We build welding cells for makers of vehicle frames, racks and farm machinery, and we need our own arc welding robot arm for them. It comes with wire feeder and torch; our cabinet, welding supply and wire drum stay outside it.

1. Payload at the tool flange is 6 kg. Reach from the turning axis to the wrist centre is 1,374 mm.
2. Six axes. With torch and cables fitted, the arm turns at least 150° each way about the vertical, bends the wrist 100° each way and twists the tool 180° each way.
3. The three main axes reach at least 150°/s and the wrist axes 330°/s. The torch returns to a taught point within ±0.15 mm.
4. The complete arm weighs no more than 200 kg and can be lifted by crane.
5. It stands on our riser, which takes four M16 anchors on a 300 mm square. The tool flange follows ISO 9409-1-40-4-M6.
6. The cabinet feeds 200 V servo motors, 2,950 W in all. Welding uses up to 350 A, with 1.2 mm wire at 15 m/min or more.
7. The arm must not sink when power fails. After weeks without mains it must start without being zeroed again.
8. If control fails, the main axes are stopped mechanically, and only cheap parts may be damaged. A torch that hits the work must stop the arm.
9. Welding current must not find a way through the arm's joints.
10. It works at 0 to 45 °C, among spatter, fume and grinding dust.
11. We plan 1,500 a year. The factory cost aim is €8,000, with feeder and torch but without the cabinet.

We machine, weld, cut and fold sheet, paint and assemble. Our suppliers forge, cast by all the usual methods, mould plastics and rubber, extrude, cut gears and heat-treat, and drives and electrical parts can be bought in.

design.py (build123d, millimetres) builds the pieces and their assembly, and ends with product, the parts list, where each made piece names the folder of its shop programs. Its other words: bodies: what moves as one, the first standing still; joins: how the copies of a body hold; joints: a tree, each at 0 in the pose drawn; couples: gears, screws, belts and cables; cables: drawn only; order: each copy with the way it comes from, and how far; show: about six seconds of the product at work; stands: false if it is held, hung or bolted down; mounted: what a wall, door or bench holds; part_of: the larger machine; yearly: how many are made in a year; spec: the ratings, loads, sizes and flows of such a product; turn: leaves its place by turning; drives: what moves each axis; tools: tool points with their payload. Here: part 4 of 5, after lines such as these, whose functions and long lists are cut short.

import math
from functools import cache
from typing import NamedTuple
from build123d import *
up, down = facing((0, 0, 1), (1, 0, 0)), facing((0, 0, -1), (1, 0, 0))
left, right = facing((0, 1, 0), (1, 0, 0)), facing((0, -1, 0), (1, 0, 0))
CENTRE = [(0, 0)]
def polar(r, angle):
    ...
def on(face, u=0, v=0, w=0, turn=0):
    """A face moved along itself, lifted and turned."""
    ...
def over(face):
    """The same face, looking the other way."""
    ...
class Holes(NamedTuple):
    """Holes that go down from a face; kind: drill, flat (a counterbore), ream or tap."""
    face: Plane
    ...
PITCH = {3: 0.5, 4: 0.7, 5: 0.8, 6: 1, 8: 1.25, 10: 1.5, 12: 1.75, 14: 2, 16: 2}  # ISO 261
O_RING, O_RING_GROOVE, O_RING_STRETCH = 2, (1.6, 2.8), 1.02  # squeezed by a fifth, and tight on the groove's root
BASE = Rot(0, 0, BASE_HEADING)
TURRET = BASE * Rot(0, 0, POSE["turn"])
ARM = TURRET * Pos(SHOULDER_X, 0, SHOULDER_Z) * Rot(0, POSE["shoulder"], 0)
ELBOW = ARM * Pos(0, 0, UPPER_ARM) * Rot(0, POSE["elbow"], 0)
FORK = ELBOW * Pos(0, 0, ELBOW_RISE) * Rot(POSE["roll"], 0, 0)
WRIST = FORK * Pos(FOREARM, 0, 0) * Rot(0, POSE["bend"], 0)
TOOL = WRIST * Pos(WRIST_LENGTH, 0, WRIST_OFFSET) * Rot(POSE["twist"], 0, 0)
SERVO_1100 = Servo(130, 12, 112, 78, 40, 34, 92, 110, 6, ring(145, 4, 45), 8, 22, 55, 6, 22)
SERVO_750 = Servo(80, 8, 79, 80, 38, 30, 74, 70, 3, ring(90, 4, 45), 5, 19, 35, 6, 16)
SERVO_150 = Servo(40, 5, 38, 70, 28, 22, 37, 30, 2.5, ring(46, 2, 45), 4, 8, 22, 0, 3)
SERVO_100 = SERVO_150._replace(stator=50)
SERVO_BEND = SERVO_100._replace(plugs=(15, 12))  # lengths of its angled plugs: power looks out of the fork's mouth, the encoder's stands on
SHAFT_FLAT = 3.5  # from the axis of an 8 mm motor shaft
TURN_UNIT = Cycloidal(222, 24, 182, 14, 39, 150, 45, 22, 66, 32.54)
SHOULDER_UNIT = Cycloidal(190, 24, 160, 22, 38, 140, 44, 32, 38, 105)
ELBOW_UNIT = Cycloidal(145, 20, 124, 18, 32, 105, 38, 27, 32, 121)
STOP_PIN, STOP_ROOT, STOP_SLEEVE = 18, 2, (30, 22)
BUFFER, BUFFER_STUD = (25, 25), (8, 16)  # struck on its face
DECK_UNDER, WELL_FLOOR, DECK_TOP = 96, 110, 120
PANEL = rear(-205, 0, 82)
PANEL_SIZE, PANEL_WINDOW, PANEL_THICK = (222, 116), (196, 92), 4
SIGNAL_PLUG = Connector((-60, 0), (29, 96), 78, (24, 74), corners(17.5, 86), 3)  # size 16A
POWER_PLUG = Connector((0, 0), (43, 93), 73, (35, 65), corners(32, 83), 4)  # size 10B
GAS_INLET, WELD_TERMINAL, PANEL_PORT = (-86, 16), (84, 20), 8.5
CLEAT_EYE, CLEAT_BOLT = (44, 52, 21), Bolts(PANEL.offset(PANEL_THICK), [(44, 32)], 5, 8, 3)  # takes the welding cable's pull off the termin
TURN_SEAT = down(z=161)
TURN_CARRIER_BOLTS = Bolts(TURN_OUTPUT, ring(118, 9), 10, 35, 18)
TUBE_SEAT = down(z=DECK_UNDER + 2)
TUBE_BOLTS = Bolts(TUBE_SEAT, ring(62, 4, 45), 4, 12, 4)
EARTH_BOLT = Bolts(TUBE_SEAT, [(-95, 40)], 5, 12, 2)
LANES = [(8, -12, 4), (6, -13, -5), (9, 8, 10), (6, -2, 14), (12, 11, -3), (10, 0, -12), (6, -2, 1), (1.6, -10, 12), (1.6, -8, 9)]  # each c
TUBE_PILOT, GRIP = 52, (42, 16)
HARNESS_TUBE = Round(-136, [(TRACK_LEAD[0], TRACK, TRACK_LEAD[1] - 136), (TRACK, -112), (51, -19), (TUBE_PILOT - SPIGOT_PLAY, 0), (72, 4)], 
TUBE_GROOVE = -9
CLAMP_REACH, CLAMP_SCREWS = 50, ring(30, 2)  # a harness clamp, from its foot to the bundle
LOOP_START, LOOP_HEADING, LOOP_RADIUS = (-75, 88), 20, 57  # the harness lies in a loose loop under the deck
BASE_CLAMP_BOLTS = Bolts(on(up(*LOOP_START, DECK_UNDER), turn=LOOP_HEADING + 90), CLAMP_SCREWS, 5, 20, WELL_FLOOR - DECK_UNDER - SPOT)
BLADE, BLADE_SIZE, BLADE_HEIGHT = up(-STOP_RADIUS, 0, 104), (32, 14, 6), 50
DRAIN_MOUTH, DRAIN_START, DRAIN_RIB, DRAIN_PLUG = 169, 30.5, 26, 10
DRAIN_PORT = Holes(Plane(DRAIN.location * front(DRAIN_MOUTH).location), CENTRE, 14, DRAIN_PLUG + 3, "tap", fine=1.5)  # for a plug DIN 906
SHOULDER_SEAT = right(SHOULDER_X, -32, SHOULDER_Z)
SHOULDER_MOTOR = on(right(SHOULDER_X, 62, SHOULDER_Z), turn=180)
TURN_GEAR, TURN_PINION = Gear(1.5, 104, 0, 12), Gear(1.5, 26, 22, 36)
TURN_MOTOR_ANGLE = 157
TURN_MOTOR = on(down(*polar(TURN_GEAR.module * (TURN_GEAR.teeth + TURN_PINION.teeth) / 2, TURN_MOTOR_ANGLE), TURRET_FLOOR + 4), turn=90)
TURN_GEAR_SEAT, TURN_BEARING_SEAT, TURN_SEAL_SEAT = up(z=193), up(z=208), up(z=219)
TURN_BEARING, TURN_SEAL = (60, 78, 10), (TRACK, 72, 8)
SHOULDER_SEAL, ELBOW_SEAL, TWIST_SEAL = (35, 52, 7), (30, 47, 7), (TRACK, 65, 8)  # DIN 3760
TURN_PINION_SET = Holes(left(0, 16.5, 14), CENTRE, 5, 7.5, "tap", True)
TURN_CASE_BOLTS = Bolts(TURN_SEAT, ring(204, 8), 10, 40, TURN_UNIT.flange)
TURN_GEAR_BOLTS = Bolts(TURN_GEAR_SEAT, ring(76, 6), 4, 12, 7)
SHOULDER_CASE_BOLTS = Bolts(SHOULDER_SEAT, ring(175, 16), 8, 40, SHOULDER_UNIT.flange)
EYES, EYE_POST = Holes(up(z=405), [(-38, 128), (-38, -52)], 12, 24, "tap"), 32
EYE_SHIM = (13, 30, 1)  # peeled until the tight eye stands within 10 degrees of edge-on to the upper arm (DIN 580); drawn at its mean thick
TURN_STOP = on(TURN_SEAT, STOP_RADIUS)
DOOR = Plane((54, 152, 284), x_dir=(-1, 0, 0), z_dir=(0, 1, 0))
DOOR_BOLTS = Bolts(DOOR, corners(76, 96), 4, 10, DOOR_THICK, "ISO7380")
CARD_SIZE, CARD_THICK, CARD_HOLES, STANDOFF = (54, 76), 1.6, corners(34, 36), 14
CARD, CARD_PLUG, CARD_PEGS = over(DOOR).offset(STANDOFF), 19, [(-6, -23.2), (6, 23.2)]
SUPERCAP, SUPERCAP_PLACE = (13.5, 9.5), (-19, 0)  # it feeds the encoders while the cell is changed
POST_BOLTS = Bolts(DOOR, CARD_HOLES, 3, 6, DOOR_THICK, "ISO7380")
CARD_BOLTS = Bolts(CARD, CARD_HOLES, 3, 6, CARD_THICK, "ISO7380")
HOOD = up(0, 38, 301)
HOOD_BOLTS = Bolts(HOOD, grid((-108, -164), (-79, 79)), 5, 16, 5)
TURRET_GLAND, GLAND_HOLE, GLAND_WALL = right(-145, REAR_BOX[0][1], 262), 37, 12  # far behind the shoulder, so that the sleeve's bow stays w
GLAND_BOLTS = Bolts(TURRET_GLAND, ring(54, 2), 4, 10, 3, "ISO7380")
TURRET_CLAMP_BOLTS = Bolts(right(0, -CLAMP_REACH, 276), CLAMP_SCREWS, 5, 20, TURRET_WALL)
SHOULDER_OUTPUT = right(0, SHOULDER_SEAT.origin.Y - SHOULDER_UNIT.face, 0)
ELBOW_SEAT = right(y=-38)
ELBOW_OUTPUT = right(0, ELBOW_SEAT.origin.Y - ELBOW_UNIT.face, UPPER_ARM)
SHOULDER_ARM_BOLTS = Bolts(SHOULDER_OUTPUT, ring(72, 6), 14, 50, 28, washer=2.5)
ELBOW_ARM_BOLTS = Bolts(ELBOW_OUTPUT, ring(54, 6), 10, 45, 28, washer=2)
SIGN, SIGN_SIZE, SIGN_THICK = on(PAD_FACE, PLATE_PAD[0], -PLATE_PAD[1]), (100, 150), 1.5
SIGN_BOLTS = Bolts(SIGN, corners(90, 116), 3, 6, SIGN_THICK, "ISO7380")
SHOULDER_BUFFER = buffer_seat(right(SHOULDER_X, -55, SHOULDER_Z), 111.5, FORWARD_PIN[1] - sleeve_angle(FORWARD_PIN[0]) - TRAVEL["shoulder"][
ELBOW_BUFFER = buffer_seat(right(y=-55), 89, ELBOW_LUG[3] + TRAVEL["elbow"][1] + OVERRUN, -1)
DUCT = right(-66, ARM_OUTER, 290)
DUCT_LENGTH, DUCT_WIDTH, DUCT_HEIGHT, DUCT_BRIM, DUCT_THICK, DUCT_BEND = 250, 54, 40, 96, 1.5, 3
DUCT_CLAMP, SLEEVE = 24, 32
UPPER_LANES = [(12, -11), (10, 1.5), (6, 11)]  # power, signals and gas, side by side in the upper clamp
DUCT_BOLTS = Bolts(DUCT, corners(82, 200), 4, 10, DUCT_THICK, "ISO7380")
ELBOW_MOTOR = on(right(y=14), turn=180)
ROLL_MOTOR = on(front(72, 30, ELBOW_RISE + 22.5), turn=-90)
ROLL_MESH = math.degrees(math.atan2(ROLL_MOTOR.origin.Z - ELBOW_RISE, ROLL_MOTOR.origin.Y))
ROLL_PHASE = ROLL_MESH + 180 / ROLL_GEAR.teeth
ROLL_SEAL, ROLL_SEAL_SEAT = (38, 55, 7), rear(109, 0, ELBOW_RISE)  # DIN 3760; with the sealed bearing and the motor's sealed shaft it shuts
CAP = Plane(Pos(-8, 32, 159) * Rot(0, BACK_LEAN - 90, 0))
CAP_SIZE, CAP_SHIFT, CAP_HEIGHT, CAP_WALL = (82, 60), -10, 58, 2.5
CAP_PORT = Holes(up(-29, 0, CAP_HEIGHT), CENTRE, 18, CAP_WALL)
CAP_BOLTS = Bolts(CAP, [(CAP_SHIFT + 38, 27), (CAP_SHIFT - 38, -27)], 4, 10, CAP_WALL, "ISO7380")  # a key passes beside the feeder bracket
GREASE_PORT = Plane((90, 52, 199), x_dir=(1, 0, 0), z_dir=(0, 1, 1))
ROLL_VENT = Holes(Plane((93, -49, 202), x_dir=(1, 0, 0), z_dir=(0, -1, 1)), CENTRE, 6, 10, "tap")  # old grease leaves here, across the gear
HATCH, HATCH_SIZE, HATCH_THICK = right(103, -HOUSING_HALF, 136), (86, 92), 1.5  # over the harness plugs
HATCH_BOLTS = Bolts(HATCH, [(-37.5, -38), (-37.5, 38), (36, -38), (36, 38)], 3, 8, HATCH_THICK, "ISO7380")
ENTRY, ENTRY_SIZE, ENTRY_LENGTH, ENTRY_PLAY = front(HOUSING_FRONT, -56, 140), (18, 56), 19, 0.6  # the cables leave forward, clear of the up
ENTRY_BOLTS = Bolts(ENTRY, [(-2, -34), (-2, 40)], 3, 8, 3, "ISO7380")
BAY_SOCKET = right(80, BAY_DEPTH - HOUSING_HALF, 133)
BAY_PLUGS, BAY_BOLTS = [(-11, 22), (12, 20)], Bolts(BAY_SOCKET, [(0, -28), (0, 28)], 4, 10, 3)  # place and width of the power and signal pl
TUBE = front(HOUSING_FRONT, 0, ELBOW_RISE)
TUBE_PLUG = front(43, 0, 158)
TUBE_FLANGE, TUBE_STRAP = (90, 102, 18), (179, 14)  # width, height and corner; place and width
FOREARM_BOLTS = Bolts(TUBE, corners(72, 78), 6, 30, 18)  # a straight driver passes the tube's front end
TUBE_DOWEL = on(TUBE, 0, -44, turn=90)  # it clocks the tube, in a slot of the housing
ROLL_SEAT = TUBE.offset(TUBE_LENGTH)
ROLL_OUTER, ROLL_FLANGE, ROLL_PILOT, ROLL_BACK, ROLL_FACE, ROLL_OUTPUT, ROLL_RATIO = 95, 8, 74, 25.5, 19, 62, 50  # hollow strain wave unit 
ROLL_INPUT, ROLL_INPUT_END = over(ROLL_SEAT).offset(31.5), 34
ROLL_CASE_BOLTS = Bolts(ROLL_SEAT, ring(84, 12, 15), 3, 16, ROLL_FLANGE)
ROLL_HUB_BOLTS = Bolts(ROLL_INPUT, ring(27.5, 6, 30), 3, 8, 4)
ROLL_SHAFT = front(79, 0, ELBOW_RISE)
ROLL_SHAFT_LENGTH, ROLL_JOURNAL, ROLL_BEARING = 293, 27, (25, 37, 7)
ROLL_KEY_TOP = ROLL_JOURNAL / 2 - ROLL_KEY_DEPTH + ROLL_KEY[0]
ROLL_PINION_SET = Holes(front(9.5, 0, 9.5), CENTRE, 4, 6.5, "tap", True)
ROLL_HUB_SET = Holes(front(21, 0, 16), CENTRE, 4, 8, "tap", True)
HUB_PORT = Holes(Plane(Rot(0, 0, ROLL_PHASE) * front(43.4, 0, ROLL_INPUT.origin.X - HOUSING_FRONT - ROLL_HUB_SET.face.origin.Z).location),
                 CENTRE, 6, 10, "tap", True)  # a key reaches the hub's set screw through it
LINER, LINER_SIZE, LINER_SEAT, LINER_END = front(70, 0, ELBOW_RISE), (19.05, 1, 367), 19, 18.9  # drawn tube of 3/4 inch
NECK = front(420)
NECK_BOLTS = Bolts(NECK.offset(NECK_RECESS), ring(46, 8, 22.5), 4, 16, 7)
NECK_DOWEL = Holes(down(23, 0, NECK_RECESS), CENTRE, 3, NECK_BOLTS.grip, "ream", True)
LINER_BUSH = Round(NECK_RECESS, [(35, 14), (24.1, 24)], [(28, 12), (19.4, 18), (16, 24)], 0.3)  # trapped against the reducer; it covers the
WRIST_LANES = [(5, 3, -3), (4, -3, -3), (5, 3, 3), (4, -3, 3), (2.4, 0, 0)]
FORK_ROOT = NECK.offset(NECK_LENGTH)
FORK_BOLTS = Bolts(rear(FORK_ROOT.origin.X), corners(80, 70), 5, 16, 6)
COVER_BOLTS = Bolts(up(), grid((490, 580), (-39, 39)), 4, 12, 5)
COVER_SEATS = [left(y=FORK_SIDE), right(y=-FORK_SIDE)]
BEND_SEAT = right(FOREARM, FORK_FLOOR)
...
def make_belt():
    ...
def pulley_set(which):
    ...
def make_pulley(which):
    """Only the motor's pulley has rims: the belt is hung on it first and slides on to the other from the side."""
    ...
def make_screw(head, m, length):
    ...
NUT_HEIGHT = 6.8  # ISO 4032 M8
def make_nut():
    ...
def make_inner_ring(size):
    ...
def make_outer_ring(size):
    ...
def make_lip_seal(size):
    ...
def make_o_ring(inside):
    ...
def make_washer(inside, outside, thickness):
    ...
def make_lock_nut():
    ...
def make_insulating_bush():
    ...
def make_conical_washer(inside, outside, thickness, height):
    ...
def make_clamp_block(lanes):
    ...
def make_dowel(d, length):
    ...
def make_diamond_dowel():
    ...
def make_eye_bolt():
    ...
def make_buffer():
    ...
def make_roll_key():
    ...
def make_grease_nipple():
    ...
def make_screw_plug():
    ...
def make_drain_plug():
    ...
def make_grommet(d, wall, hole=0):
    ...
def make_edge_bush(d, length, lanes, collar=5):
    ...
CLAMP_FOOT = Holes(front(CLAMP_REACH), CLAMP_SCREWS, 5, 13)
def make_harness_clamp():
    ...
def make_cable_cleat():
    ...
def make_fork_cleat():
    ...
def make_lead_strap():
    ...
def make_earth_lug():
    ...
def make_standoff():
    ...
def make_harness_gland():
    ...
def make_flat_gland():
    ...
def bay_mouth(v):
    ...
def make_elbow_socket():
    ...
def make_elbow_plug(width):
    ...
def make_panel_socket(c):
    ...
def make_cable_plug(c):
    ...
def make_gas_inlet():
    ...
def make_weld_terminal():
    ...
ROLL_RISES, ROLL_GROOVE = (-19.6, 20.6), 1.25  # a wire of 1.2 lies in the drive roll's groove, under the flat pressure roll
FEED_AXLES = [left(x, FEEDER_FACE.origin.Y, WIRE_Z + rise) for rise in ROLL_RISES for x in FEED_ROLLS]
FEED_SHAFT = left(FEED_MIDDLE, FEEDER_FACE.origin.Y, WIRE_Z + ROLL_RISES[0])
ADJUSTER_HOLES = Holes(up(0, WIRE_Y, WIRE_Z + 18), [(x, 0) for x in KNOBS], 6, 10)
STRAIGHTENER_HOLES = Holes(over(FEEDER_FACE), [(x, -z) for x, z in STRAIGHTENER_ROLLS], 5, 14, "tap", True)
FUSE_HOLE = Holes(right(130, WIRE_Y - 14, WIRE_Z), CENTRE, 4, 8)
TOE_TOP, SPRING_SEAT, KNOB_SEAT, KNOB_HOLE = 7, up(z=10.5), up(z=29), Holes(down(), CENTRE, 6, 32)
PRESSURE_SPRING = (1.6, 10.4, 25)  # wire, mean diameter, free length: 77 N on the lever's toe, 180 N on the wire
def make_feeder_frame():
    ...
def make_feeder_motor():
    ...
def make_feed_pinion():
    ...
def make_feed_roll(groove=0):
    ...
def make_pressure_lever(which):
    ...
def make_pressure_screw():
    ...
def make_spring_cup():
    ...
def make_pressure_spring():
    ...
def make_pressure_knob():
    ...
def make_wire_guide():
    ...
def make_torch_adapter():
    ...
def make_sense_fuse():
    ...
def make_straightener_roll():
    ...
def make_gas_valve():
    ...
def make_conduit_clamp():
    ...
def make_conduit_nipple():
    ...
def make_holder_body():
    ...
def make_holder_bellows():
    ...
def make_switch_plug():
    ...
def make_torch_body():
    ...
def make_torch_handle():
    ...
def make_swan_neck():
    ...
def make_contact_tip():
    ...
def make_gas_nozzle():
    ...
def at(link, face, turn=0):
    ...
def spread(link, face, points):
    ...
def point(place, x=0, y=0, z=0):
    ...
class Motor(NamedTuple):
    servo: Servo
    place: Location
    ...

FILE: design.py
MOTORS = {"Turn": Motor(SERVO_750, at(TURRET, TURN_MOTOR), 90 - TURN_MOTOR_ANGLE),
          "Shoulder": Motor(SERVO_1100, at(TURRET, SHOULDER_MOTOR)),
          "Elbow": Motor(SERVO_750, at(ELBOW, ELBOW_MOTOR)),
          "Roll": Motor(SERVO_150, at(ELBOW, ROLL_MOTOR), ROLL_MESH + 270),
          "Bend": Motor(SERVO_BEND, at(FORK, BEND_MOTOR), PULLEY_PHASES[0] + 180),
          "Twist": Motor(SERVO_100, at(WRIST, TWIST_MOTOR))}
TURN, SHOULDER, ELBOW_DRIVE, ROLL, BEND, TWIST = MOTORS.values()
TURN_CASE, SHOULDER_CASE, ELBOW_CASE = at(TURRET, TURN_SEAT), at(TURRET, SHOULDER_SEAT), at(ELBOW, ELBOW_SEAT)
CENTRE_GEAR = at(TURRET, TURN_GEAR_SEAT, TURN_MOTOR_ANGLE + 180 / TURN_GEAR.teeth)
ROLL_DRIVE, ROLL_HUB = at(ELBOW, ROLL_SHAFT, ROLL_PHASE), at(ELBOW, ROLL_INPUT, -ROLL_PHASE)
TWIST_INPUT = at(WRIST, TWIST_SEAT, 90)
BEND_PLUGS = [at(BEND.place, seat) for seat in plug_seats(BEND.servo)]
BELT = at(FORK, left(BEND_MOTOR.origin.X, BELT_PLANE))
PULLEY_PLACES = [BELT * Pos(x, 0, 0) * Rot(0, 0, phase) for x, phase in zip((0, BELT_SPAN), PULLEY_PHASES)]
PANEL_FRONT = PANEL.offset(PANEL_THICK)
TUBE_MOUTHS = [TUBE_SEAT.offset(TUBE_BOLTS.grip), over(TUBE_SEAT.offset(HARNESS_TUBE.start))]
TURN_PORTS = spread(TURRET, TURN_GREASE.face, TURN_GREASE.points)
VENTS = TURN_PORTS[1:] + spread(TURRET, SHOULDER_VENT.face, SHOULDER_VENT.points) + spread(ELBOW, ELBOW_VENT.face, ELBOW_VENT.points) + [at(ELBOW, ROLL_VENT.face)]
STOP_PINS = [at(TURRET, TURN_STOP), *(at(ARM, face) for face in ARM_STOPS)]
BUFFERS = [at(TURRET, SHOULDER_BUFFER), at(ELBOW, ELBOW_BUFFER)]
ROLL_PLACES = [at(FEEDER, axle, half * 180 / FEED_GEAR.teeth) for axle, half in zip(FEED_AXLES, (1, 0, 0, 1))]
BAY = at(ELBOW, BAY_SOCKET)
ADJUSTERS = spread(FEEDER, ADJUSTER_HOLES.face, ADJUSTER_HOLES.points)


def bundle(x, y, z, heading):
    """A section of the harness where it lies level in the base."""
    return Plane((x, y, z), x_dir=(0, 0, 1), z_dir=(*polar(1, heading), 0))


BASE_CLAMP, TURRET_CLAMP = at(BASE, bundle(*LOOP_START, DECK_UNDER - CLAMP_REACH, LOOP_HEADING)), at(TURRET, up(z=TURRET_CLAMP_BOLTS.face.origin.Z))

# Screws, set screws and lifting eyes that go into metal are set with medium thread lock
SCREWS = {
    "Earth screw": (BASE, EARTH_BOLT), "Harness tube screw": (BASE, TUBE_BOLTS), "Turn carrier screw": (BASE, TURN_CARRIER_BOLTS),
    "Connector plate screw": (BASE, PANEL_BOLTS), "Power socket screw": (BASE, POWER_BOLTS), "Signal socket screw": (BASE, SIGNAL_BOLTS),
    "Cleat screw": (BASE, CLEAT_BOLT), "Base clamp screw": (BASE, BASE_CLAMP_BOLTS), "Turret clamp screw": (TURRET, TURRET_CLAMP_BOLTS),
    "Turn case screw": (TURRET, TURN_CASE_BOLTS), "Centre gear screw": (CENTRE_GEAR, TURN_GEAR_BOLTS._replace(face=up())),
    "Turn motor screw": (TURRET, TURN_MOTOR_BOLTS), "Shoulder case screw": (TURRET, SHOULDER_CASE_BOLTS), "Shoulder motor screw": (TURRET, SHOULDER_MOTOR_BOLTS),
    "Shoulder input screw": (TURRET, end_bolt(SHOULDER_MOTOR, SERVO_1100)), "Turret cover screw": (TURRET, HOOD_BOLTS), "Door screw": (TURRET, DOOR_BOLTS),
    "Standoff screw": (TURRET, POST_BOLTS), "Card screw": (TURRET, CARD_BOLTS), "Turret gland screw": (TURRET, GLAND_BOLTS),
    "Shoulder output screw": (ARM, SHOULDER_ARM_BOLTS), "Elbow output screw": (ARM, ELBOW_ARM_BOLTS), "Harness cover screw": (ARM, DUCT_BOLTS), "Warning plate screw": (ARM, SIGN_BOLTS),
    "Elbow case screw": (ELBOW, ELBOW_CASE_BOLTS), "Elbow motor screw": (ELBOW, ELBOW_MOTOR_BOLTS), "Elbow input screw": (ELBOW, end_bolt(ELBOW_MOTOR, SERVO_750)),
    "Roll motor screw": (ELBOW, ROLL_MOTOR_BOLTS), "Motor cap screw": (ELBOW, CAP_BOLTS), "Elbow cover screw": (ELBOW, HATCH_BOLTS), "Elbow socket screw": (ELBOW, BAY_BOLTS),
    "Elbow gland screw": (ELBOW, ENTRY_BOLTS), "Forearm screw": (ELBOW, FOREARM_BOLTS), "Roll hub screw": (ROLL_HUB, ROLL_HUB_BOLTS._replace(face=up())), "Roll case screw": (ELBOW, ROLL_CASE_BOLTS),
    "Neck screw": (FORK, NECK_BOLTS), "Fork screw": (FORK, FORK_BOLTS), "Bend case screw": (FORK, BEND_CASE_BOLTS), "Bend motor screw": (FORK, BEND_MOTOR_BOLTS),
    "Motor plate screw": (FORK, MOTOR_PLATE_BOLTS), "Trunnion screw": (FORK, TRUNNION_BOLTS), "Fork cleat screw": (FORK, FORK_CLEAT_BOLT),
    "Left cover screw": (at(FORK, COVER_SEATS[0]), COVER_BOLTS), "Right cover screw": (at(FORK, COVER_SEATS[1]), COVER_BOLTS),
    "Bend output screw": (WRIST, WRIST_BOLTS), "Nose screw": (WRIST, NOSE_BOLTS), "Twist case screw": (WRIST, TWIST_CASE_BOLTS),
    "Twist motor screw": (WRIST, TWIST_MOTOR_BOLTS), "Wrist cover screw": (WRIST, LID_BOLTS),
    "Flange screw": (TOOL, FLANGE_BOLTS), "Bracket screw": (TOOL, BRACKET_BOLTS), "Holder screw": (TOOL, HOLDER_BOLTS),
    "Clamp screw": (TOOL, CLAMP_BOLTS), "Clamp cap screw": (TOOL, CLAMP_CAP_BOLTS),
    "Feeder bracket screw": (FEEDER, TRAY_BOLTS), "Insulator screw": (FEEDER, PAD_BOLTS), "Feeder screw": (FEEDER, FEEDER_BOLTS),
    "Stay screw": (FEEDER, STAY_BOLTS), "Conduit clamp screw": (FEEDER, CONDUIT_BOLTS), "Conduit pinch screw": (FEEDER, PINCH_BOLT)}


def screws(name):
    link, b = SCREWS[name]
    return [place * make_screw(b.head, b.m, b.length) for place in spread(link, b.face.offset(b.grip + b.washer), b.points)]


def under_heads(name):
    link, b = SCREWS[name]
    return spread(link, b.face.offset(b.grip), b.points)


def set_screw(place, hole, tip, length):
    """Where a set screw stands whose tip is that far from the shaft's axis."""
    return at(place, hole.face.offset(tip + length - math.hypot(hole.face.origin.X, hole.face.origin.Y)))


TURN_SET = set_screw(TURN.rotor, TURN_PINION_SET, SERVO_750.shaft / 2, 6)
SET_SCREWS = [set_screw(ROLL.rotor, ROLL_PINION_SET, SHAFT_FLAT, 5), set_screw(TWIST_INPUT, TWIST_SET, SHAFT_FLAT, 5),
              set_screw(ROLL_HUB, ROLL_HUB_SET, ROLL_KEY_TOP, 5), *(set_screw(p, pulley_set(k), SHAFT_FLAT, 5) for k, p in enumerate(PULLEY_PLACES))]

if __name__ == "__main__":
    assembly = Compound(children=[
        BASE * make_base(),  # Base-1
        at(BASE, PANEL) * make_connector_plate(),  # Connector plate-1
        at(BASE, on(PANEL_FRONT, *POWER_PLUG.place)) * make_panel_socket(POWER_PLUG),  # Power socket-1
        at(BASE, on(PANEL_FRONT, *POWER_PLUG.place)) * make_cable_plug(POWER_PLUG),  # Power plug-1
        at(BASE, on(PANEL_FRONT, *SIGNAL_PLUG.place)) * make_panel_socket(SIGNAL_PLUG),  # Signal socket-1
        at(BASE, on(PANEL_FRONT, *SIGNAL_PLUG.place)) * make_cable_plug(SIGNAL_PLUG),  # Signal plug-1
        at(BASE, PANEL_FRONT) * make_cable_cleat(),  # Cable cleat-1
        at(BASE, on(PANEL_FRONT, *GAS_INLET)) * make_gas_inlet(),  # Gas inlet-1
        at(BASE, on(PANEL_FRONT, *WELD_TERMINAL)) * make_weld_terminal(),  # Welding terminal-1
        *[place * make_nut() for place in spread(BASE, PANEL.offset(-NUT_HEIGHT), [GAS_INLET, WELD_TERMINAL])],  # Bulkhead nut
        at(BASE, TUBE_SEAT) * make_harness_tube(),  # Harness tube-1
        at(BASE, TUBE_SEAT.offset(TUBE_GROOVE)) * make_o_ring(o_ring_bore(TUBE_PILOT)),  # Tube O-ring-1
        *[at(BASE, mouth) * make_edge_bush(HARNESS_TUBE.inside[0][0], 10, [(38, 0, 0)]) for mouth in TUBE_MOUTHS],  # Tube bush
        *[place * make_harness_clamp() for place in (BASE_CLAMP, TURRET_CLAMP * Rot(0, 0, -90))],  # Harness clamp
        *[place * Pos(0, 0, GRIP[1] / 2) * make_edge_bush(*GRIP, LANES) for place in (BASE_CLAMP, TURRET_CLAMP)],  # Cable grip
        at(BASE, BLADE) * make_stop_blade(),  # Stop blade-1
        at(BASE, DRAIN_PORT.face) * make_drain_plug(),  # Drain plug-1
        *[place * make_stop_pin() for place in STOP_PINS],  # Stop pin
        *[place * Pos(0, 0, STOP_ROOT) * make_washer(STOP_PIN - 0.6, *STOP_SLEEVE) for place in STOP_PINS],  # Stop sleeve
        *[place * make_buffer() for place in BUFFERS],  # Stop buffer
        at(BASE, on(TUBE_SEAT, *EARTH_BOLT.points[0])) * make_earth_lug(),  # Earth lug-1
        at(BASE, TURN_SEAT) * make_cycloidal_carrier(TURN_UNIT, TURN_CARRIER_BOLTS),  # Turn reducer carrier-1
        TURN_CASE * make_cycloidal_case(TURN_UNIT, TURN_CASE_BOLTS, TURN_SEAT),  # Turn reducer case-1
        *[TURN_CASE * place * make_main_bearing(TURN_UNIT) for place in main_bearings(TURN_UNIT)],  # Turn reducer bearing
        TURN_CASE * Pos(0, 0, -TURN_UNIT.back / 2) * make_o_ring(o_ring_bore(TURN_UNIT.pilot)),  # Turn O-ring-1
        TURN_CASE * face_ring(TURN_UNIT) * make_o_ring(TURN_UNIT.bore + FACE_RING),  # Turn face O-ring-1
        at(TURN_CASE, down(z=TURN_UNIT.nose)) * make_lip_seal(output_seal(TURN_UNIT)),  # Turn reducer seal-1
        CENTRE_GEAR * make_centre_pinion(),  # Turn reducer input-1
        CENTRE_GEAR * make_centre_gear(),  # Centre gear-1
        at(TURRET, TURN_BEARING_SEAT) * make_inner_ring(TURN_BEARING),  # Centre bearing inner ring-1
        at(TURRET, TURN_BEARING_SEAT) * make_outer_ring(TURN_BEARING),  # Centre bearing outer ring-1
        at(TURRET, over(TURN_SEAL_SEAT).offset(-TURN_SEAL[2])) * make_lip_seal(TURN_SEAL),  # Turn seal-1
        TURRET * make_turret(),  # Turret-1
        TURN.place * make_servo_stator(TURN.servo),  # Turn motor stator-1
        TURN.rotor * make_servo_rotor(TURN.servo),  # Turn motor rotor-1
        TURN.place * make_servo_brake(TURN.servo),  # Turn motor brake-1
        TURN.place * make_servo_encoder(TURN.servo),  # Turn motor encoder-1
        TURN.rotor * make_turn_pinion(),  # Turn pinion-1
        TURN_SET * make_screw("ISO4026", 5, 6),  # Pinion set screw-1
        at(TURRET, HOOD) * make_turret_cover(),  # Turret cover-1
        at(TURRET, HOOD) * make_cover_seal(),  # Cover seal-1
        *[place * make_washer(*EYE_SHIM) for place in spread(TURRET, EYES.face, EYES.points)],  # Eye shim
        *[place * make_eye_bolt() for place in spread(TURRET, EYES.face.offset(EYE_SHIM[2]), EYES.points)],  # Lifting eye
        at(TURRET, DOOR) * make_battery_door(),  # Battery door-1
        *[place * make_standoff() for place in spread(TURRET, over(DOOR), CARD_HOLES)],  # Standoff
        at(TURRET, CARD) * make_battery_card(),  # Battery card-1
        at(TURRET, CARD.offset(CARD_THICK)) * make_cell_holder(),  # Cell holder-1
        at(TURRET, CARD.offset(CARD_THICK)) * make_lithium_cell(),  # Lithium cell-1
        at(TURRET, on(CARD, *SUPERCAP_PLACE, CARD_THICK)) * make_supercapacitor(),  # Supercapacitor-1
        at(TURRET, TURRET_GLAND) * make_harness_gland(),  # Harness gland-1
        SHOULDER_CASE * make_cycloidal_case(SHOULDER_UNIT, SHOULDER_CASE_BOLTS, SHOULDER_SEAT),  # Shoulder reducer case-1
        *[SHOULDER_CASE * place * make_main_bearing(SHOULDER_UNIT) for place in main_bearings(SHOULDER_UNIT)],  # Shoulder reducer bearing
        SHOULDER_CASE * Pos(0, 0, -SHOULDER_UNIT.back / 2) * make_o_ring(o_ring_bore(SHOULDER_UNIT.pilot)),  # Shoulder O-ring-1
        SHOULDER_CASE * face_ring(SHOULDER_UNIT) * make_o_ring(SHOULDER_UNIT.bore + FACE_RING),  # Shoulder face O-ring-1
        at(SHOULDER_CASE, down(z=SHOULDER_UNIT.nose)) * make_lip_seal(output_seal(SHOULDER_UNIT)),  # Shoulder reducer seal-1
        at(ARM, SHOULDER_OUTPUT.offset(-SHOULDER_UNIT.face)) * make_cycloidal_carrier(SHOULDER_UNIT, SHOULDER_ARM_BOLTS),  # Shoulder reducer carrier-1
        SHOULDER.rotor * make_input_gear(SERVO_1100, SHOULDER_SEAL, 128),  # Shoulder reducer input-1
        SHOULDER.place * Pos(0, 0, SERVO_1100.spigot + 1) * make_lip_seal(SHOULDER_SEAL),  # Shoulder seal-1
        SHOULDER.place * make_servo_stator(SHOULDER.servo),  # Shoulder motor stator-1
        SHOULDER.rotor * make_servo_rotor(SHOULDER.servo),  # Shoulder motor rotor-1
        SHOULDER.place * make_servo_brake(SHOULDER.servo),  # Shoulder motor brake-1
        SHOULDER.place * make_servo_encoder(SHOULDER.servo),  # Shoulder motor encoder-1
        ARM * make_upper_arm(),  # Upper arm-1
        at(ARM, SIGN) * make_warning_plate(),  # Warning plate-1
        *[place * make_grease_nipple() for place in spread(ARM, ARM_GREASE.face, ARM_GREASE.points) + TURN_PORTS[:1]],  # Grease nipple
        *[place * make_screw("ISO4026", 6, 8) for place in VENTS],  # Vent plug
        *[place * make_washer(6.7, 11, 1) for place in under_heads("Shoulder input screw") + under_heads("Elbow input screw")],  # Sealing washer
        *[place * make_washer(15, 28, 2.5) for place in under_heads("Shoulder output screw")],  # Shoulder washer
        *[place * make_washer(10.5, 20, 2) for place in under_heads("Elbow output screw")],  # Elbow washer
        *[place * make_washer(5.3, 10, 1) for place in under_heads("Bend output screw")],  # Bend washer
        at(ARM, on(DUCT, v=(DUCT_CLAMP - DUCT_LENGTH) / 2)) * make_clamp_block([(SLEEVE, 0)]),  # Sleeve clamp-1
        at(ARM, on(DUCT, v=(DUCT_LENGTH - DUCT_CLAMP) / 2)) * make_clamp_block([(d, -u) for d, u in UPPER_LANES]),  # Cable clamp-1
        at(ARM, DUCT) * make_harness_cover(),  # Harness cover-1
        at(ARM, ELBOW_OUTPUT.offset(-ELBOW_UNIT.face)) * make_cycloidal_carrier(ELBOW_UNIT, ELBOW_ARM_BOLTS),  # Elbow reducer carrier-1
        ELBOW_CASE * make_cycloidal_case(ELBOW_UNIT, ELBOW_CASE_BOLTS, ELBOW_SEAT),  # Elbow reducer case-1
        *[ELBOW_CASE * place * make_main_bearing(ELBOW_UNIT) for place in main_bearings(ELBOW_UNIT)],  # Elbow reducer bearing
        ELBOW_CASE * Pos(0, 0, -ELBOW_UNIT.back / 2) * make_o_ring(o_ring_bore(ELBOW_UNIT.pilot)),  # Elbow O-ring-1
        ELBOW_CASE * face_ring(ELBOW_UNIT) * make_o_ring(ELBOW_UNIT.bore + FACE_RING),  # Elbow face O-ring-1
        at(ELBOW_CASE, down(z=ELBOW_UNIT.nose)) * make_lip_seal(output_seal(ELBOW_UNIT)),  # Elbow reducer seal-1
        ELBOW_DRIVE.rotor * make_input_gear(SERVO_750, ELBOW_SEAL, 82),  # Elbow reducer input-1
        ELBOW_DRIVE.place * Pos(0, 0, SERVO_750.spigot + 1) * make_lip_seal(ELBOW_SEAL),  # Elbow seal-1
        ELBOW_DRIVE.place * make_servo_stator(ELBOW_DRIVE.servo),  # Elbow motor stator-1
        ELBOW_DRIVE.rotor * make_servo_rotor(ELBOW_DRIVE.servo),  # Elbow motor rotor-1
        ELBOW_DRIVE.place * make_servo_brake(ELBOW_DRIVE.servo),  # Elbow motor brake-1
        ELBOW_DRIVE.place * make_servo_encoder(ELBOW_DRIVE.servo),  # Elbow motor encoder-1
        ELBOW * make_elbow_housing(),  # Elbow housing-1
        at(ELBOW, ENTRY) * make_flat_gland(),  # Flat gland-1
        BAY * make_elbow_socket(),  # Elbow socket-1
        at(BAY, bay_mouth(BAY_PLUGS[0][0])) * make_elbow_plug(BAY_PLUGS[0][1]),  # Elbow power plug-1
        at(BAY, bay_mouth(BAY_PLUGS[1][0])) * make_elbow_plug(BAY_PLUGS[1][1]),  # Elbow signal plug-1
        at(ELBOW, HATCH) * make_elbow_cover(),  # Elbow cover-1
        at(ELBOW, GREASE_PORT) * make_screw_plug(),  # Grease plug-1
        at(ELBOW, CAP) * make_motor_cap(),  # Motor cap-1
        at(at(ELBOW, CAP), CAP_PORT.face) * make_grommet(CAP_PORT.d, CAP_WALL, 14),  # Cap grommet-1
        ROLL.place * make_servo_stator(ROLL.servo),  # Roll motor stator-1
        ROLL.rotor * make_servo_rotor(ROLL.servo),  # Roll motor rotor-1
        ROLL.place * make_servo_brake(ROLL.servo),  # Roll motor brake-1
        ROLL.place * make_servo_encoder(ROLL.servo),  # Roll motor encoder-1
        ROLL.rotor * make_roll_pinion(),  # Roll pinion-1
        ROLL_DRIVE * make_roll_gear(),  # Roll gear-1
        ROLL_DRIVE * make_roll_shaft(),  # Roll shaft-1
        *[at(ROLL_DRIVE, seat, 90) * make_roll_key() for seat in KEY_SEATS],  # Roll key
        ROLL_HUB * make_roll_hub(),  # Roll hub-1
        ROLL_DRIVE * make_inner_ring(ROLL_BEARING),  # Roll bearing inner ring-1
        ROLL_DRIVE * make_outer_ring(ROLL_BEARING),  # Roll bearing outer ring-1
        at(ELBOW, ROLL_SEAL_SEAT) * make_lip_seal(ROLL_SEAL),  # Roll seal-1
        at(ELBOW, LINER) * make_cable_liner(),  # Cable liner-1

        at(ELBOW, over(LINER)) * make_edge_bush(LINER_BLANK.inside[0][0], 8, [(14.5, 0, 0)]),  # Liner grommet-1
        at(ELBOW, TUBE) * make_forearm_tube(),  # Forearm tube-1
        at(at(ELBOW, TUBE), TUBE_PLUG) * make_grommet(16, 10.5),  # Tube plug-1
        at(at(ELBOW, TUBE), HUB_PORT.face) * make_screw("ISO4026", 6, 8),  # Hub plug-1
        at(ELBOW, TUBE_DOWEL.offset(-DOWEL_DEPTH)) * make_dowel(4, 10),  # Forearm dowel-1
        at(ELBOW, TUBE.offset(TUBE_STRAP[0])) * make_lead_strap(),  # Lead strap-1
        at(ELBOW, ROLL_SEAT) * make_roll_housing(),  # Roll reducer housing-1
        at(ELBOW, ROLL_SEAT, ROLL_PHASE) * make_roll_wave_generator(),  # Roll reducer input-1
        at(FORK, NECK_BOLTS.face.offset(-ROLL_FACE)) * make_roll_output(),  # Roll reducer output-1
        at(FORK, NECK) * make_fork_neck(),  # Fork neck-1
        at(FORK, NECK) * make_liner_bush(),  # Liner bush-1
        at(FORK, NECK.offset(LINER_BUSH.inside[-1][1])) * make_edge_bush(LINER_BUSH.inside[-1][0], 6, WRIST_LANES),  # Wrist grip-1
        at(at(FORK, NECK), NECK_DOWEL.face) * make_diamond_dowel(),  # Neck dowel-1
        *[place * make_dowel(4, 10) for place in spread(FORK, FORK_ROOT.offset(-4), FORK_DOWELS)],  # Fork dowel
        FORK * make_fork(),  # Fork-1
        *[at(FORK, side) * make_side_cover() for side in COVER_SEATS],  # Side cover
        BEND.place * make_bend_motor_plate(),  # Bend motor plate-1
        BEND.place * make_servo_stator(BEND.servo),  # Bend motor stator-1
        BEND.rotor * make_servo_rotor(BEND.servo),  # Bend motor rotor-1
        BEND.place * make_servo_brake(BEND.servo),  # Bend motor brake-1
        BEND.place * make_servo_encoder(BEND.servo),  # Bend motor encoder-1
        BEND_PLUGS[0] * make_motor_plug(BEND.servo.plugs[0]),  # Bend power plug-1
        BEND_PLUGS[1] * make_motor_plug(BEND.servo.plugs[1]),  # Bend encoder plug-1
        PULLEY_PLACES[0] * make_pulley(0),  # Motor pulley-1
        PULLEY_PLACES[1] * make_pulley(1),  # Driven pulley-1
        BELT * make_belt(),  # Bend belt-1
        *[place * make_screw("ISO4026", 4, 5) for place in SET_SCREWS],  # Set screw
        at(FORK, BEND_SEAT) * make_bend_housing(),  # Bend reducer housing-1
        at(FORK, BEND_SEAT, -PULLEY_PHASES[1]) * make_bend_wave_generator(),  # Bend reducer input-1
        at(WRIST, BEND_OUTPUT_FACE.offset(-BEND_FACE)) * make_bend_output(),  # Bend reducer output-1
        at(FORK, TRUNNION_SEAT) * make_trunnion(),  # Trunnion-1
        at(FORK, TRUNNION_SEAT.offset(TRUNNION_BOLTS.grip)) * make_edge_bush(TRUNNION.inside[0][0], 19, [(18, 0, 0)]),  # Trunnion grommet-1
        FORK * make_fork_cleat(),  # Fork cleat-1
        at(WRIST, TWIST_GRIP_SEAT) * make_edge_bush(*TWIST_GRIP, [(d, u, 0) for d, u in TWIST_LANES], 3),  # Twist grip-1
        at(WRIST, BEND_BEARING_SEAT) * make_inner_ring(BEND_BEARING),  # Bend bearing inner ring-1
        at(WRIST, BEND_BEARING_SEAT) * make_outer_ring(BEND_BEARING),  # Bend bearing outer ring-1
        WRIST * make_wrist_body(),  # Wrist body-1
        at(WRIST, LID) * make_wrist_cover(),  # Wrist cover-1
        at(WRIST, NOSE) * make_wrist_nose(),  # Wrist nose-1
        TWIST.place * make_servo_stator(TWIST.servo),  # Twist motor stator-1
        TWIST.rotor * make_servo_rotor(TWIST.servo),  # Twist motor rotor-1
        TWIST.place * make_servo_brake(TWIST.servo),  # Twist motor brake-1
        TWIST.place * make_servo_encoder(TWIST.servo),  # Twist motor encoder-1
        at(WRIST, TWIST_SEAT) * make_twist_housing(),  # Twist reducer housing-1
        TWIST_INPUT * make_twist_wave_generator(),  # Twist reducer input-1
        at(at(WRIST, NOSE), NOSE_PORT.face) * make_screw("ISO4026", 5, 6),  # Nose plug-1
        at(TOOL, FLANGE_BOLTS.face.offset(-TWIST_FACE)) * make_twist_output(),  # Twist reducer output-1
        at(WRIST, over(NOSE).offset(-NOSE_LENGTH)) * make_lip_seal(TWIST_SEAL),  # Twist seal-1
        at(TOOL, FLANGE) * make_tool_flange(),  # Tool flange-1
        *[at(TOOL, on(hole.face, *hole.points[0], -hole.depth)) * make_dowel(6, 10) for hole in (DOWEL, BRACKET_DOWEL)],  # Flange dowel
        *[place * make_insulating_bush() for place in under_heads("Bracket screw")],  # Insulating bush
        *[place * Pos(0, 0, BUSH_COLLAR[1]) * make_washer(*BRACKET_WASHER) for place in under_heads("Bracket screw")],  # Bracket washer
        *[place * Pos(0, 0, BUSH_COLLAR[1] + BRACKET_WASHER[2]) * make_conical_washer(*BRACKET_SPRING, BRACKET_SPRING_HEIGHT) for place in under_heads("Bracket screw")],  # Conical washer
        at(TOOL, FLANGE) * make_insulating_disc(),  # Insulating disc-1
        TOOL * make_torch_bracket(),  # Torch bracket-1
        TOOL * make_switch_plug(),  # Switch plug-1
        TOOL * make_holder_body(),  # Breakaway holder-1
        TOOL * make_holder_bellows(),  # Holder bellows-1
        *[place * make_dowel(4, 10) for place in spread(TOOL, HOLDER.offset(-DOWEL_DEPTH), HOLDER_DOWELS)],  # Holder dowel
        at(TOOL, on(CLAMP, *CLAMP_DOWELS[0], -DOWEL_DEPTH)) * make_dowel(4, 24),  # Torch dowel-1
        at(TOOL, on(CLAMP, *CLAMP_DOWELS[1], -DOWEL_DEPTH)) * make_dowel(4, 10),  # Clamp dowel-1
        at(TOOL, CLAMP) * make_torch_clamp(),  # Torch clamp-1
        at(TOOL, CLAMP_CAP) * make_clamp_cap(),  # Clamp cap-1
        at(TOOL, TORCH) * make_torch_body(),  # Torch body-1
        at(TOOL, TORCH) * make_torch_handle(),  # Torch sleeve-1
        at(TOOL, TORCH) * make_swan_neck(),  # Torch neck-1
        at(TOOL, NOZZLE) * make_contact_tip(),  # Contact tip-1
        at(TOOL, NOZZLE) * make_gas_nozzle(),  # Gas nozzle-1
        FEEDER * make_feeder_bracket(),  # Feeder bracket-1
        at(FEEDER, PAD) * make_feeder_insulator(),  # Feeder insulator-1
        at(FEEDER, STAY) * make_conduit_stay(),  # Conduit stay-1
        *[place * Rot(180, 0, 0) * make_lock_nut() for place in spread(FEEDER, STAY_BOLTS.face.offset(-TRAY_THICK), STAY_BOLTS.points)],  # Stay nut
        FEEDER * make_conduit_clamp(),  # Conduit clamp-1
        at(FEEDER, CONDUIT_INLET.face) * make_conduit_nipple(),  # Conduit nipple-1
        FEEDER * make_feeder_frame(),  # Feeder frame-1
        FEEDER * make_feeder_motor(),  # Feeder motor-1
        at(FEEDER, FEED_SHAFT) * make_feed_pinion(),  # Feed pinion-1
        *[place * make_feed_roll(ROLL_GROOVE) for place in ROLL_PLACES[:2]],  # Drive roll
        *[place * make_feed_roll() for place in ROLL_PLACES[2:]],  # Pressure roll
        FEEDER * make_pressure_lever(0),  # Front pressure lever-1
        FEEDER * make_pressure_lever(1),  # Rear pressure lever-1
        *[place * make_pressure_screw() for place in ADJUSTERS],  # Pressure adjuster
        *[place * make_spring_cup() for place in ADJUSTERS],  # Spring cup
        *[at(place, SPRING_SEAT) * make_pressure_spring() for place in ADJUSTERS],  # Pressure spring
        *[at(place, KNOB_SEAT) * make_pressure_knob() for place in ADJUSTERS],  # Pressure knob
        FEEDER * make_wire_guide(),  # Wire guide-1
        FEEDER * make_torch_adapter(),  # Torch adapter-1
        at(FEEDER, FUSE_HOLE.face) * make_sense_fuse(),  # Sense fuse-1
        *[place * make_straightener_roll() for place in spread(FEEDER, STRAIGHTENER_HOLES.face, STRAIGHTENER_HOLES.points)],  # Straightener roll
        FEEDER * make_gas_valve(),  # Gas valve-1
        *screws("Earth screw"),  # Earth screw
        *screws("Harness tube screw"),  # Harness tube screw
        *screws("Turn carrier screw"),  # Turn carrier screw
        *screws("Connector plate screw"),  # Connector plate screw
        *screws("Power socket screw"),  # Power socket screw
        *screws("Signal socket screw"),  # Signal socket screw
        *screws("Cleat screw"),  # Cleat screw
        *screws("Base clamp screw"),  # Base clamp screw
        *screws("Turret clamp screw"),  # Turret clamp screw
        *screws("Turn case screw"),  # Turn case screw
        *screws("Centre gear screw"),  # Centre gear screw
        *screws("Turn motor screw"),  # Turn motor screw
        *screws("Shoulder case screw"),  # Shoulder case screw
        *screws("Shoulder motor screw"),  # Shoulder motor screw
        *screws("Shoulder input screw"),  # Shoulder input screw
        *screws("Turret cover screw"),  # Turret cover screw
        *screws("Door screw"),  # Door screw
        *screws("Standoff screw"),  # Standoff screw
        *screws("Card screw"),  # Card screw
        *screws("Turret gland screw"),  # Turret gland screw
        *screws("Shoulder output screw"),  # Shoulder output screw
        *screws("Elbow output screw"),  # Elbow output screw
        *screws("Harness cover screw"),  # Harness cover screw
        *screws("Warning plate screw"),  # Warning plate screw
        *screws("Elbow case screw"),  # Elbow case screw
        *screws("Elbow motor screw"),  # Elbow motor screw
        *screws("Elbow input screw"),  # Elbow input screw
        *screws("Roll motor screw"),  # Roll motor screw
        *screws("Motor cap screw"),  # Motor cap screw
        *screws("Elbow cover screw"),  # Elbow cover screw
        *screws("Elbow socket screw"),  # Elbow socket screw
        *screws("Elbow gland screw"),  # Elbow gland screw
        *screws("Forearm screw"),  # Forearm screw
        *screws("Roll hub screw"),  # Roll hub screw
        *screws("Roll case screw"),  # Roll case screw
        *screws("Neck screw"),  # Neck screw
        *screws("Fork screw"),  # Fork screw
        *screws("Bend case screw"),  # Bend case screw
        *screws("Bend motor screw"),  # Bend motor screw
        *screws("Motor plate screw"),  # Motor plate screw
        *screws("Trunnion screw"),  # Trunnion screw
        *screws("Fork cleat screw"),  # Fork cleat screw
        *screws("Left cover screw"),  # Left cover screw
        *screws("Right cover screw"),  # Right cover screw
        *screws("Bend output screw"),  # Bend output screw
        *screws("Nose screw"),  # Nose screw
        *screws("Twist case screw"),  # Twist case screw
        *screws("Twist motor screw"),  # Twist motor screw
        *screws("Wrist cover screw"),  # Wrist cover screw
        *screws("Flange screw"),  # Flange screw
        *screws("Bracket screw"),  # Bracket screw
        *screws("Holder screw"),  # Holder screw
        *screws("Clamp screw"),  # Clamp screw
        *screws("Clamp cap screw"),  # Clamp cap screw
        *screws("Feeder bracket screw"),  # Feeder bracket screw
        *screws("Insulator screw"),  # Insulator screw
        *screws("Feeder screw"),  # Feeder screw
        *screws("Stay screw"),  # Stay screw
        *screws("Conduit clamp screw"),  # Conduit clamp screw
        *screws("Conduit pinch screw"),  # Conduit pinch screw
    ])


# ---------------------------------------------------------------- list of pieces

CREAM, GREY, DARK, BLACK = "#dcd9d0 paint", "#6b6e70 paint", "#55585a paint", "#1d1e21 paint"
CAST_ALLOY, BAR_ALLOY, GEAR_STEEL, SHEET_STEEL = "aluminium A356", "aluminium 6061-T6", "alloy steel 42CrMo4", "steel DC01"  # the foundry tempers the links and the torch bracket to T6
PLATE_STEEL, STRONG_STEEL = "mild steel S235", "structural steel S355"


def threads(*patterns):
    return [{"male": False, "d": h.d, "pitch": PITCH[h.d], "from": point(h.face.location, *p), "to": point(h.face.location, *p, -h.depth)} for h in patterns for p in h.points]


def stud(d, length, face=Plane.XY, fine=0):
    return [{"male": True, "d": d, "pitch": fine or PITCH[d], "from": point(face.location), "to": point(face.location, z=-length)}]


def bought(what, material, finish, grams, screwed=None):
    return {"bought": what, "material": material, "finish": finish, "grams": grams} | ({"threads": screwed} if screwed else {})


def servo_parts(axis, rating, rpm, brake, grams, cap=BLACK):
    s = MOTORS[axis].servo
    what = f"AC servo motor 200 V {rating}, up to {rpm} rpm, sealed shaft {s.shaft} x {s.reach}, with {brake} N m 24 V spring brake and absolute encoder, {axis.lower()} axis"
    return {f"{axis} motor stator": bought(what, "steel", BLACK, 0.55 * grams),
            f"{axis} motor rotor": bought(what, "steel", "bright steel", 0.22 * grams, s.key and threads(end_bolt(Plane.XY, s).tapped())),
            f"{axis} motor brake": bought(what, "steel", BLACK, 0.18 * grams), f"{axis} motor encoder": bought(what, "aluminium", cap, 0.05 * grams),
            **{f"{axis} {lead} plug": bought(what, "PA6 V0", "black plastic", 3) for lead, _ in zip(("power", "encoder"), s.plugs)}}


def pilot_ring(seat, grams):
    return bought(f"O-ring {o_ring_bore(seat) / O_RING_STRETCH:.0f} x {O_RING} NBR", "rubber NBR", "black rubber", grams)


def cycloidal_parts(axis, u, size, torque, grams, bolts, paint, gear=None):
    what = f"cycloidal reducer {size}, {u.ratio} to 1, {torque} N m, with angular contact main bearings and output seal"
    return {f"{axis} reducer case": bought(what, "alloy steel", paint, 0.33 * grams), f"{axis} reducer bearing": bought(what, "bearing steel", "bright steel", 2 * u.output),
            f"{axis} reducer carrier": bought(what, "alloy steel", "grey steel", 0.55 * grams, threads(bolts._replace(face=up(z=u.face)).tapped())),
            f"{axis} reducer input": bought(what, "alloy steel", "bright steel", 0.04 * grams, gear), f"{axis} reducer seal": bought(what, "rubber NBR", "black rubber", 0.2 * u.output),
            f"{axis} O-ring": pilot_ring(u.pilot, 2),
            f"{axis} face O-ring": bought(f"O-ring {u.bore + FACE_RING} x {O_RING} NBR", "rubber NBR", "black rubber", 1)}


def bearing_parts(name, what, grams):
    return {f"{name} bearing {side} ring": bought(what, "bearing steel", "bright steel", grams / 2) for side in ("inner", "outer")}


def lip_seal(size, grams):
    return bought("rotary shaft seal {} x {} x {}, type A, nbr".format(*size), "rubber NBR", "black rubber", grams)


MADE = {
    "Base": ("cast iron", DARK), "Connector plate": (PLATE_STEEL, DARK), "Harness tube": ("steel C45", "blackened steel"),
    "Turret": ("cast iron", GREY), "Centre gear": (GEAR_STEEL, "steel"), "Turn pinion": (GEAR_STEEL, "steel"), "Turret cover": (CAST_ALLOY, DARK),
    "Battery door": (SHEET_STEEL, DARK), "Battery card": ("FR4", "green"),
    "Upper arm": (CAST_ALLOY, CREAM), "Stop pin": (GEAR_STEEL, "blackened steel"), "Harness cover": (SHEET_STEEL, CREAM),
    "Elbow housing": (CAST_ALLOY, CREAM), "Motor cap": ("PA6-GF30 V0", "black plastic"), "Roll pinion": (GEAR_STEEL, "steel"), "Roll gear": (GEAR_STEEL, "steel"),
    "Roll shaft": (STRONG_STEEL, "steel"), "Roll hub": ("steel C45", "blackened steel"), "Cable liner": ("stainless steel 304", "stainless steel"), "Forearm tube": (CAST_ALLOY, CREAM),
    "Fork neck": (CAST_ALLOY, CREAM), "Liner bush": ("acetal (POM)", "white plastic"), "Fork": (CAST_ALLOY, CREAM), "Side cover": (CAST_ALLOY, CREAM),
    "Bend motor plate": (PLATE_STEEL, "zinc steel"), "Trunnion": ("steel C45", "blackened steel"),
    "Wrist body": (CAST_ALLOY, CREAM), "Wrist cover": (SHEET_STEEL, CREAM), "Wrist nose": (BAR_ALLOY, CREAM), "Tool flange": (GEAR_STEEL, "blackened steel"),
    "Insulating disc": ("phenolic laminate", "#6e3f2a plastic"), "Torch bracket": (CAST_ALLOY, "#57524e paint"),
    "Torch clamp": (BAR_ALLOY, "aluminium"), "Clamp cap": (BAR_ALLOY, "aluminium"),
    "Feeder bracket": (STRONG_STEEL, "#87704f paint"), "Feeder insulator": ("phenolic laminate", "#3a2c25 plastic"), "Conduit stay": (STRONG_STEEL, "#87704f paint"),
    "Stop blade": (GEAR_STEEL, "blackened steel"), "Elbow cover": (SHEET_STEEL, CREAM), "Warning plate": (SHEET_STEEL, CREAM)}
ROLL_UNIT = f"strain wave reducer, hollow unit 20, {ROLL_RATIO} to 1, 25 N m, bore 21, with crossed roller bearing"
BEND_UNIT = f"strain wave reducer, flat unit 20, {BEND_RATIO} to 1, 24 N m, with crossed roller bearing"
TWIST_UNIT = f"strain wave reducer, flat unit 17, {TWIST_RATIO} to 1, 11 N m, with crossed roller bearing"
FEEDER_UNIT = "four-roll MIG feeder with insulating frame and straightener, 24 V 65 W suppressed gear motor with insulated output shaft, and encoder"
ADJUSTER_UNIT = "pressure adjuster for a wire feeder: M6 rod, cup and compression spring, wire {}, mean diameter {}, free length {}".format(*PRESSURE_SPRING)
TORCH_UNIT, HOLDER_UNIT = "air-cooled MIG robot torch 350 A", "breakaway torch holder with stop switch"
POWER_CONNECTOR = "rectangular connector size 10B, modules of 20 x 16 A and 17 x 10 A with earth, bulkhead socket and latched plug"
SIGNAL_CONNECTOR = "rectangular connector size 16A, 25 x 10 A with earth, bulkhead socket and latched plug"
ELBOW_CONNECTOR = "double header with two latched crimp plugs, 24 x 13 A and 30 x 3 A"

PIECES = {
    **{name: {"folder": name.lower().replace(" ", "_"), "material": material, "finish": finish} for name, (material, finish) in MADE.items()},
    **{name: {"bought": f"{b.head} M{b.m}x{b.length}", "finish": "blackened steel"} for name, (link, b) in SCREWS.items()},
    **servo_parts("Turn", "750 W 2.4 N m", 5000, 2.5, 3100), **servo_parts("Shoulder", "1100 W 5.3 N m", 4000, 7.8, 6200),
    **servo_parts("Elbow", "750 W 2.4 N m", 5000, 2.5, 3100, "#a39c92 paint"), **servo_parts("Roll", "150 W 0.48 N m", 6000, 0.48, 750),
    **servo_parts("Bend", "100 W 0.32 N m", 6000, 0.32, 600), **servo_parts("Twist", "100 W 0.32 N m", 6000, 0.32, 600),
    **cycloidal_parts("Turn", TURN_UNIT, "hollow 50C", 490, 14600, TURN_CARRIER_BOLTS, "grey steel", threads(TURN_GEAR_BOLTS.tapped(TURN_GEAR_SEAT))),
    **cycloidal_parts("Shoulder", SHOULDER_UNIT, "40E", 412, 9300, SHOULDER_ARM_BOLTS, GREY),
    **cycloidal_parts("Elbow", ELBOW_UNIT, "20E", 167, 4700, ELBOW_ARM_BOLTS, CREAM),
    "Roll reducer housing": bought(ROLL_UNIT, "alloy steel", CREAM, 940),
    "Roll reducer output": bought(ROLL_UNIT, "bearing steel", "bright steel", 276, threads(ROLL_OUTPUT_HOLES)),
    "Roll reducer input": bought(ROLL_UNIT, "alloy steel", "bright steel", 120, threads(ROLL_INPUT_HOLES)),
    "Bend reducer housing": bought(BEND_UNIT, "alloy steel", "grey steel", 450),
    "Bend reducer output": bought(BEND_UNIT, "bearing steel", "bright steel", 140, threads(WRIST_BOLTS._replace(face=up(z=BEND_FACE)).tapped(through=10.8))),
    "Bend reducer input": bought(BEND_UNIT, "alloy steel", "bright steel", 60),
    "Twist reducer housing": bought(TWIST_UNIT, "alloy steel", "grey steel", 320, threads(TWIST_CASE_BOLTS.tapped(TWIST_SEAT))),
    "Twist reducer output": bought(TWIST_UNIT, "bearing steel", "bright steel", 90, threads(FLANGE_BOLTS._replace(face=up(z=TWIST_FACE)).tapped())),
    "Twist reducer input": bought(TWIST_UNIT, "alloy steel", "bright steel", 50, threads(TWIST_SET)),
    **bearing_parts("Centre", "deep groove ball bearing 61812, 60 x 78 x 10, 11.5 kN", 104), **bearing_parts("Roll", "sealed deep groove ball bearing 61805, 25 x 37 x 7, 4.3 kN", 22),
    **bearing_parts("Bend", "sealed deep groove ball bearing 61806, 30 x 42 x 7, 4.5 kN", 26),
    "Turn seal": lip_seal(TURN_SEAL, 30), "Shoulder seal": lip_seal(SHOULDER_SEAL, 16), "Elbow seal": lip_seal(ELBOW_SEAL, 14),
    "Roll seal": lip_seal(ROLL_SEAL, 17), "Twist seal": lip_seal(TWIST_SEAL, 20),
    **{name: bought(f"hubless timing pulley HTD 3M, {PULLEYS[k]} teeth, {('flanged', 'plain')[k]}, for a 9 mm belt, bored 8", "aluminium 6061", "aluminium", 14, threads(pulley_set(k)))
       for k, name in enumerate(("Motor pulley", "Driven pulley"))},
    "Bend belt": bought("timing belt HTD 3M, 3 mm pitch, 9 wide, endless, 345 long, 115 teeth", "rubber", "black rubber", 7) | {"flexible": True},
    "Pinion set screw": {"bought": "ISO4026 M5x6"}, "Set screw": {"bought": "ISO4026 M4x5"}, "Roll key": bought("parallel key DIN6885 A 3 x 3 x 10, steel C45", "steel", "bright steel", 0.7),
    **{f"{name} dowel": {"bought": "ISO2338 4x10"} for name in ("Forearm", "Fork", "Holder", "Clamp")}, "Torch dowel": {"bought": "ISO2338 4x24"}, "Flange dowel": {"bought": "ISO2338 6x10"},
    "Neck dowel": bought("diamond locating dowel pin, shank 3 p6, 6 long, head 4 g6, 4 long, hardened", "steel", "bright steel", 0.6),
    "Shoulder washer": {"bought": "ISO7089 M14"}, "Elbow washer": {"bought": "ISO7089 M10"}, "Bend washer": {"bought": "ISO7089 M5"},  # 300 HV
    "Vent plug": {"bought": "ISO4026 M6x8"}, "Nose plug": {"bought": "ISO4026 M5x6"},  # set with thread sealant
    "Sealing washer": bought("bonded seal M6, 6.7 x 11 x 1, nitrile, 400 bar", "steel", "zinc steel", 0.4),
    "Tube O-ring": pilot_ring(TUBE_PILOT, 1),
    "Insulating bush": bought("insulating shoulder bush for M6, 8 x 11, collar 13 x 2", "phenolic laminate", "#6e3f2a plastic", 1),
    "Bracket washer": {"bought": "ISO7089 M6"}, "Conical washer": bought("conical lock washer for M6, 6.4 x 12 x 1.5, 1.9 high", "spring steel", "blackened steel", 1),
    "Sleeve clamp": bought("split cable clamp block, bore 32", "rubber NBR", "black rubber", 40),
    "Cable clamp": bought("split cable clamp block, bores 12, 10 and 6", "rubber NBR", "black rubber", 58),
    "Stay nut": {"bought": "ISO7040 M5"},
    "Lifting eye": bought("eye bolt DIN580 M12, 340 kg, steel C15E, zinc-plated", "steel", "zinc steel", 180, stud(12, 20.5)),
    "Eye shim": bought("laminated shim washer 13 x 30 x 2, peels in steps of 0.05", "steel", "bright steel", 4.5),
    "Stop buffer": bought("stop buffer 25 x 25, urethane 95 A on a steel plate with M8 stud", "TPU", "black rubber", 30, stud(*BUFFER_STUD)),
    "Stop sleeve": bought("urethane sleeve 95 A, 17.4 x 30 x 22", "TPU", "#6b5a48 plastic", 10),
    "Cover seal": bought("self-adhesive closed-cell EPDM sponge strip 6 x 6, 420 long", "foam", "black rubber", 3),
    "Grease nipple": bought("grease nipple DIN 71412 A M6", "steel", "zinc steel", 3, stud(6, 5.5)),
    "Grease plug": bought("flanged screw plug M10", "steel", "blackened steel", 12, stud(10, 7)),
    "Drain plug": bought("taper screw plug DIN906 M14x1.5, steel, hexagon socket 7", "steel", "blackened steel", 10, stud(DRAIN_PORT.d, DRAIN_PLUG, fine=DRAIN_PORT.fine)),
    "Hub plug": {"bought": "ISO4026 M6x8"},
    "Tube plug": bought("blind grommet for a 16 hole", "rubber NBR", "black rubber", 4),
    "Cap grommet": bought("grommet for an 18 hole, bore 14", "rubber NBR", "black rubber", 1),
    "Cable grip": bought("slit multi-hole cable clamp grommet 42", "rubber NBR", "black rubber", 22),
    "Wrist grip": bought("slit multi-hole cable clamp grommet 16", "rubber NBR", "black rubber", 1),
    "Twist grip": bought("slit multi-hole cable clamp grommet 38", "rubber NBR", "black rubber", 13),
    "Fork cleat": bought("hinged cable cleat, bores 5, 4 and 2.4", "PA6", "black plastic", 2),
    "Harness clamp": bought("split pipe clamp, bore 42, on a foot tapped M5", "aluminium", "aluminium", 85, threads(CLAMP_FOOT)),
    "Cable cleat": bought("cable cleat for a 16 cable", "PA6", "black plastic", 6), "Lead strap": bought("cable strap 14 wide", "silicone", "#eceae4 plastic", 7),
    "Tube bush": bought("sleeve grommet 42", "rubber NBR", "black rubber", 5),
    "Liner grommet": bought("sleeve grommet 17", "rubber NBR", "black rubber", 1), "Trunnion grommet": bought("sleeve grommet 22", "rubber NBR", "black rubber", 3),
    "Earth lug": bought("cranked ring terminal for 4 mm2, hole 5.3", "copper", "tin", 3),
    "Cell holder": bought("AA cell holder for a printed board, with two pegs", "PA6 V0", "black plastic", 5),
    "Lithium cell": bought("lithium thionyl chloride cell AA, 3.6 V 2.4 Ah", "steel", "white plastic", 18),
    "Supercapacitor": bought("supercapacitor 0.47 F 5.5 V, coin type {} x {}".format(*SUPERCAP), "aluminium", "black plastic", 3.5),
    "Standoff": bought("hexagon standoff M3 x 14, tapped through", "brass", "brass", 2, threads(Holes(up(z=STANDOFF), CENTRE, 3, STANDOFF))),
    "Harness gland": bought("split flanged gland, bores 12, 10 and 6, for a sleeve of 32", "PA6", "black plastic", 45),
    "Flat gland": bought("split cable entry frame with gripping inserts, bores 12, 10, 6, 4 and 4", "PA6", "black plastic", 18),
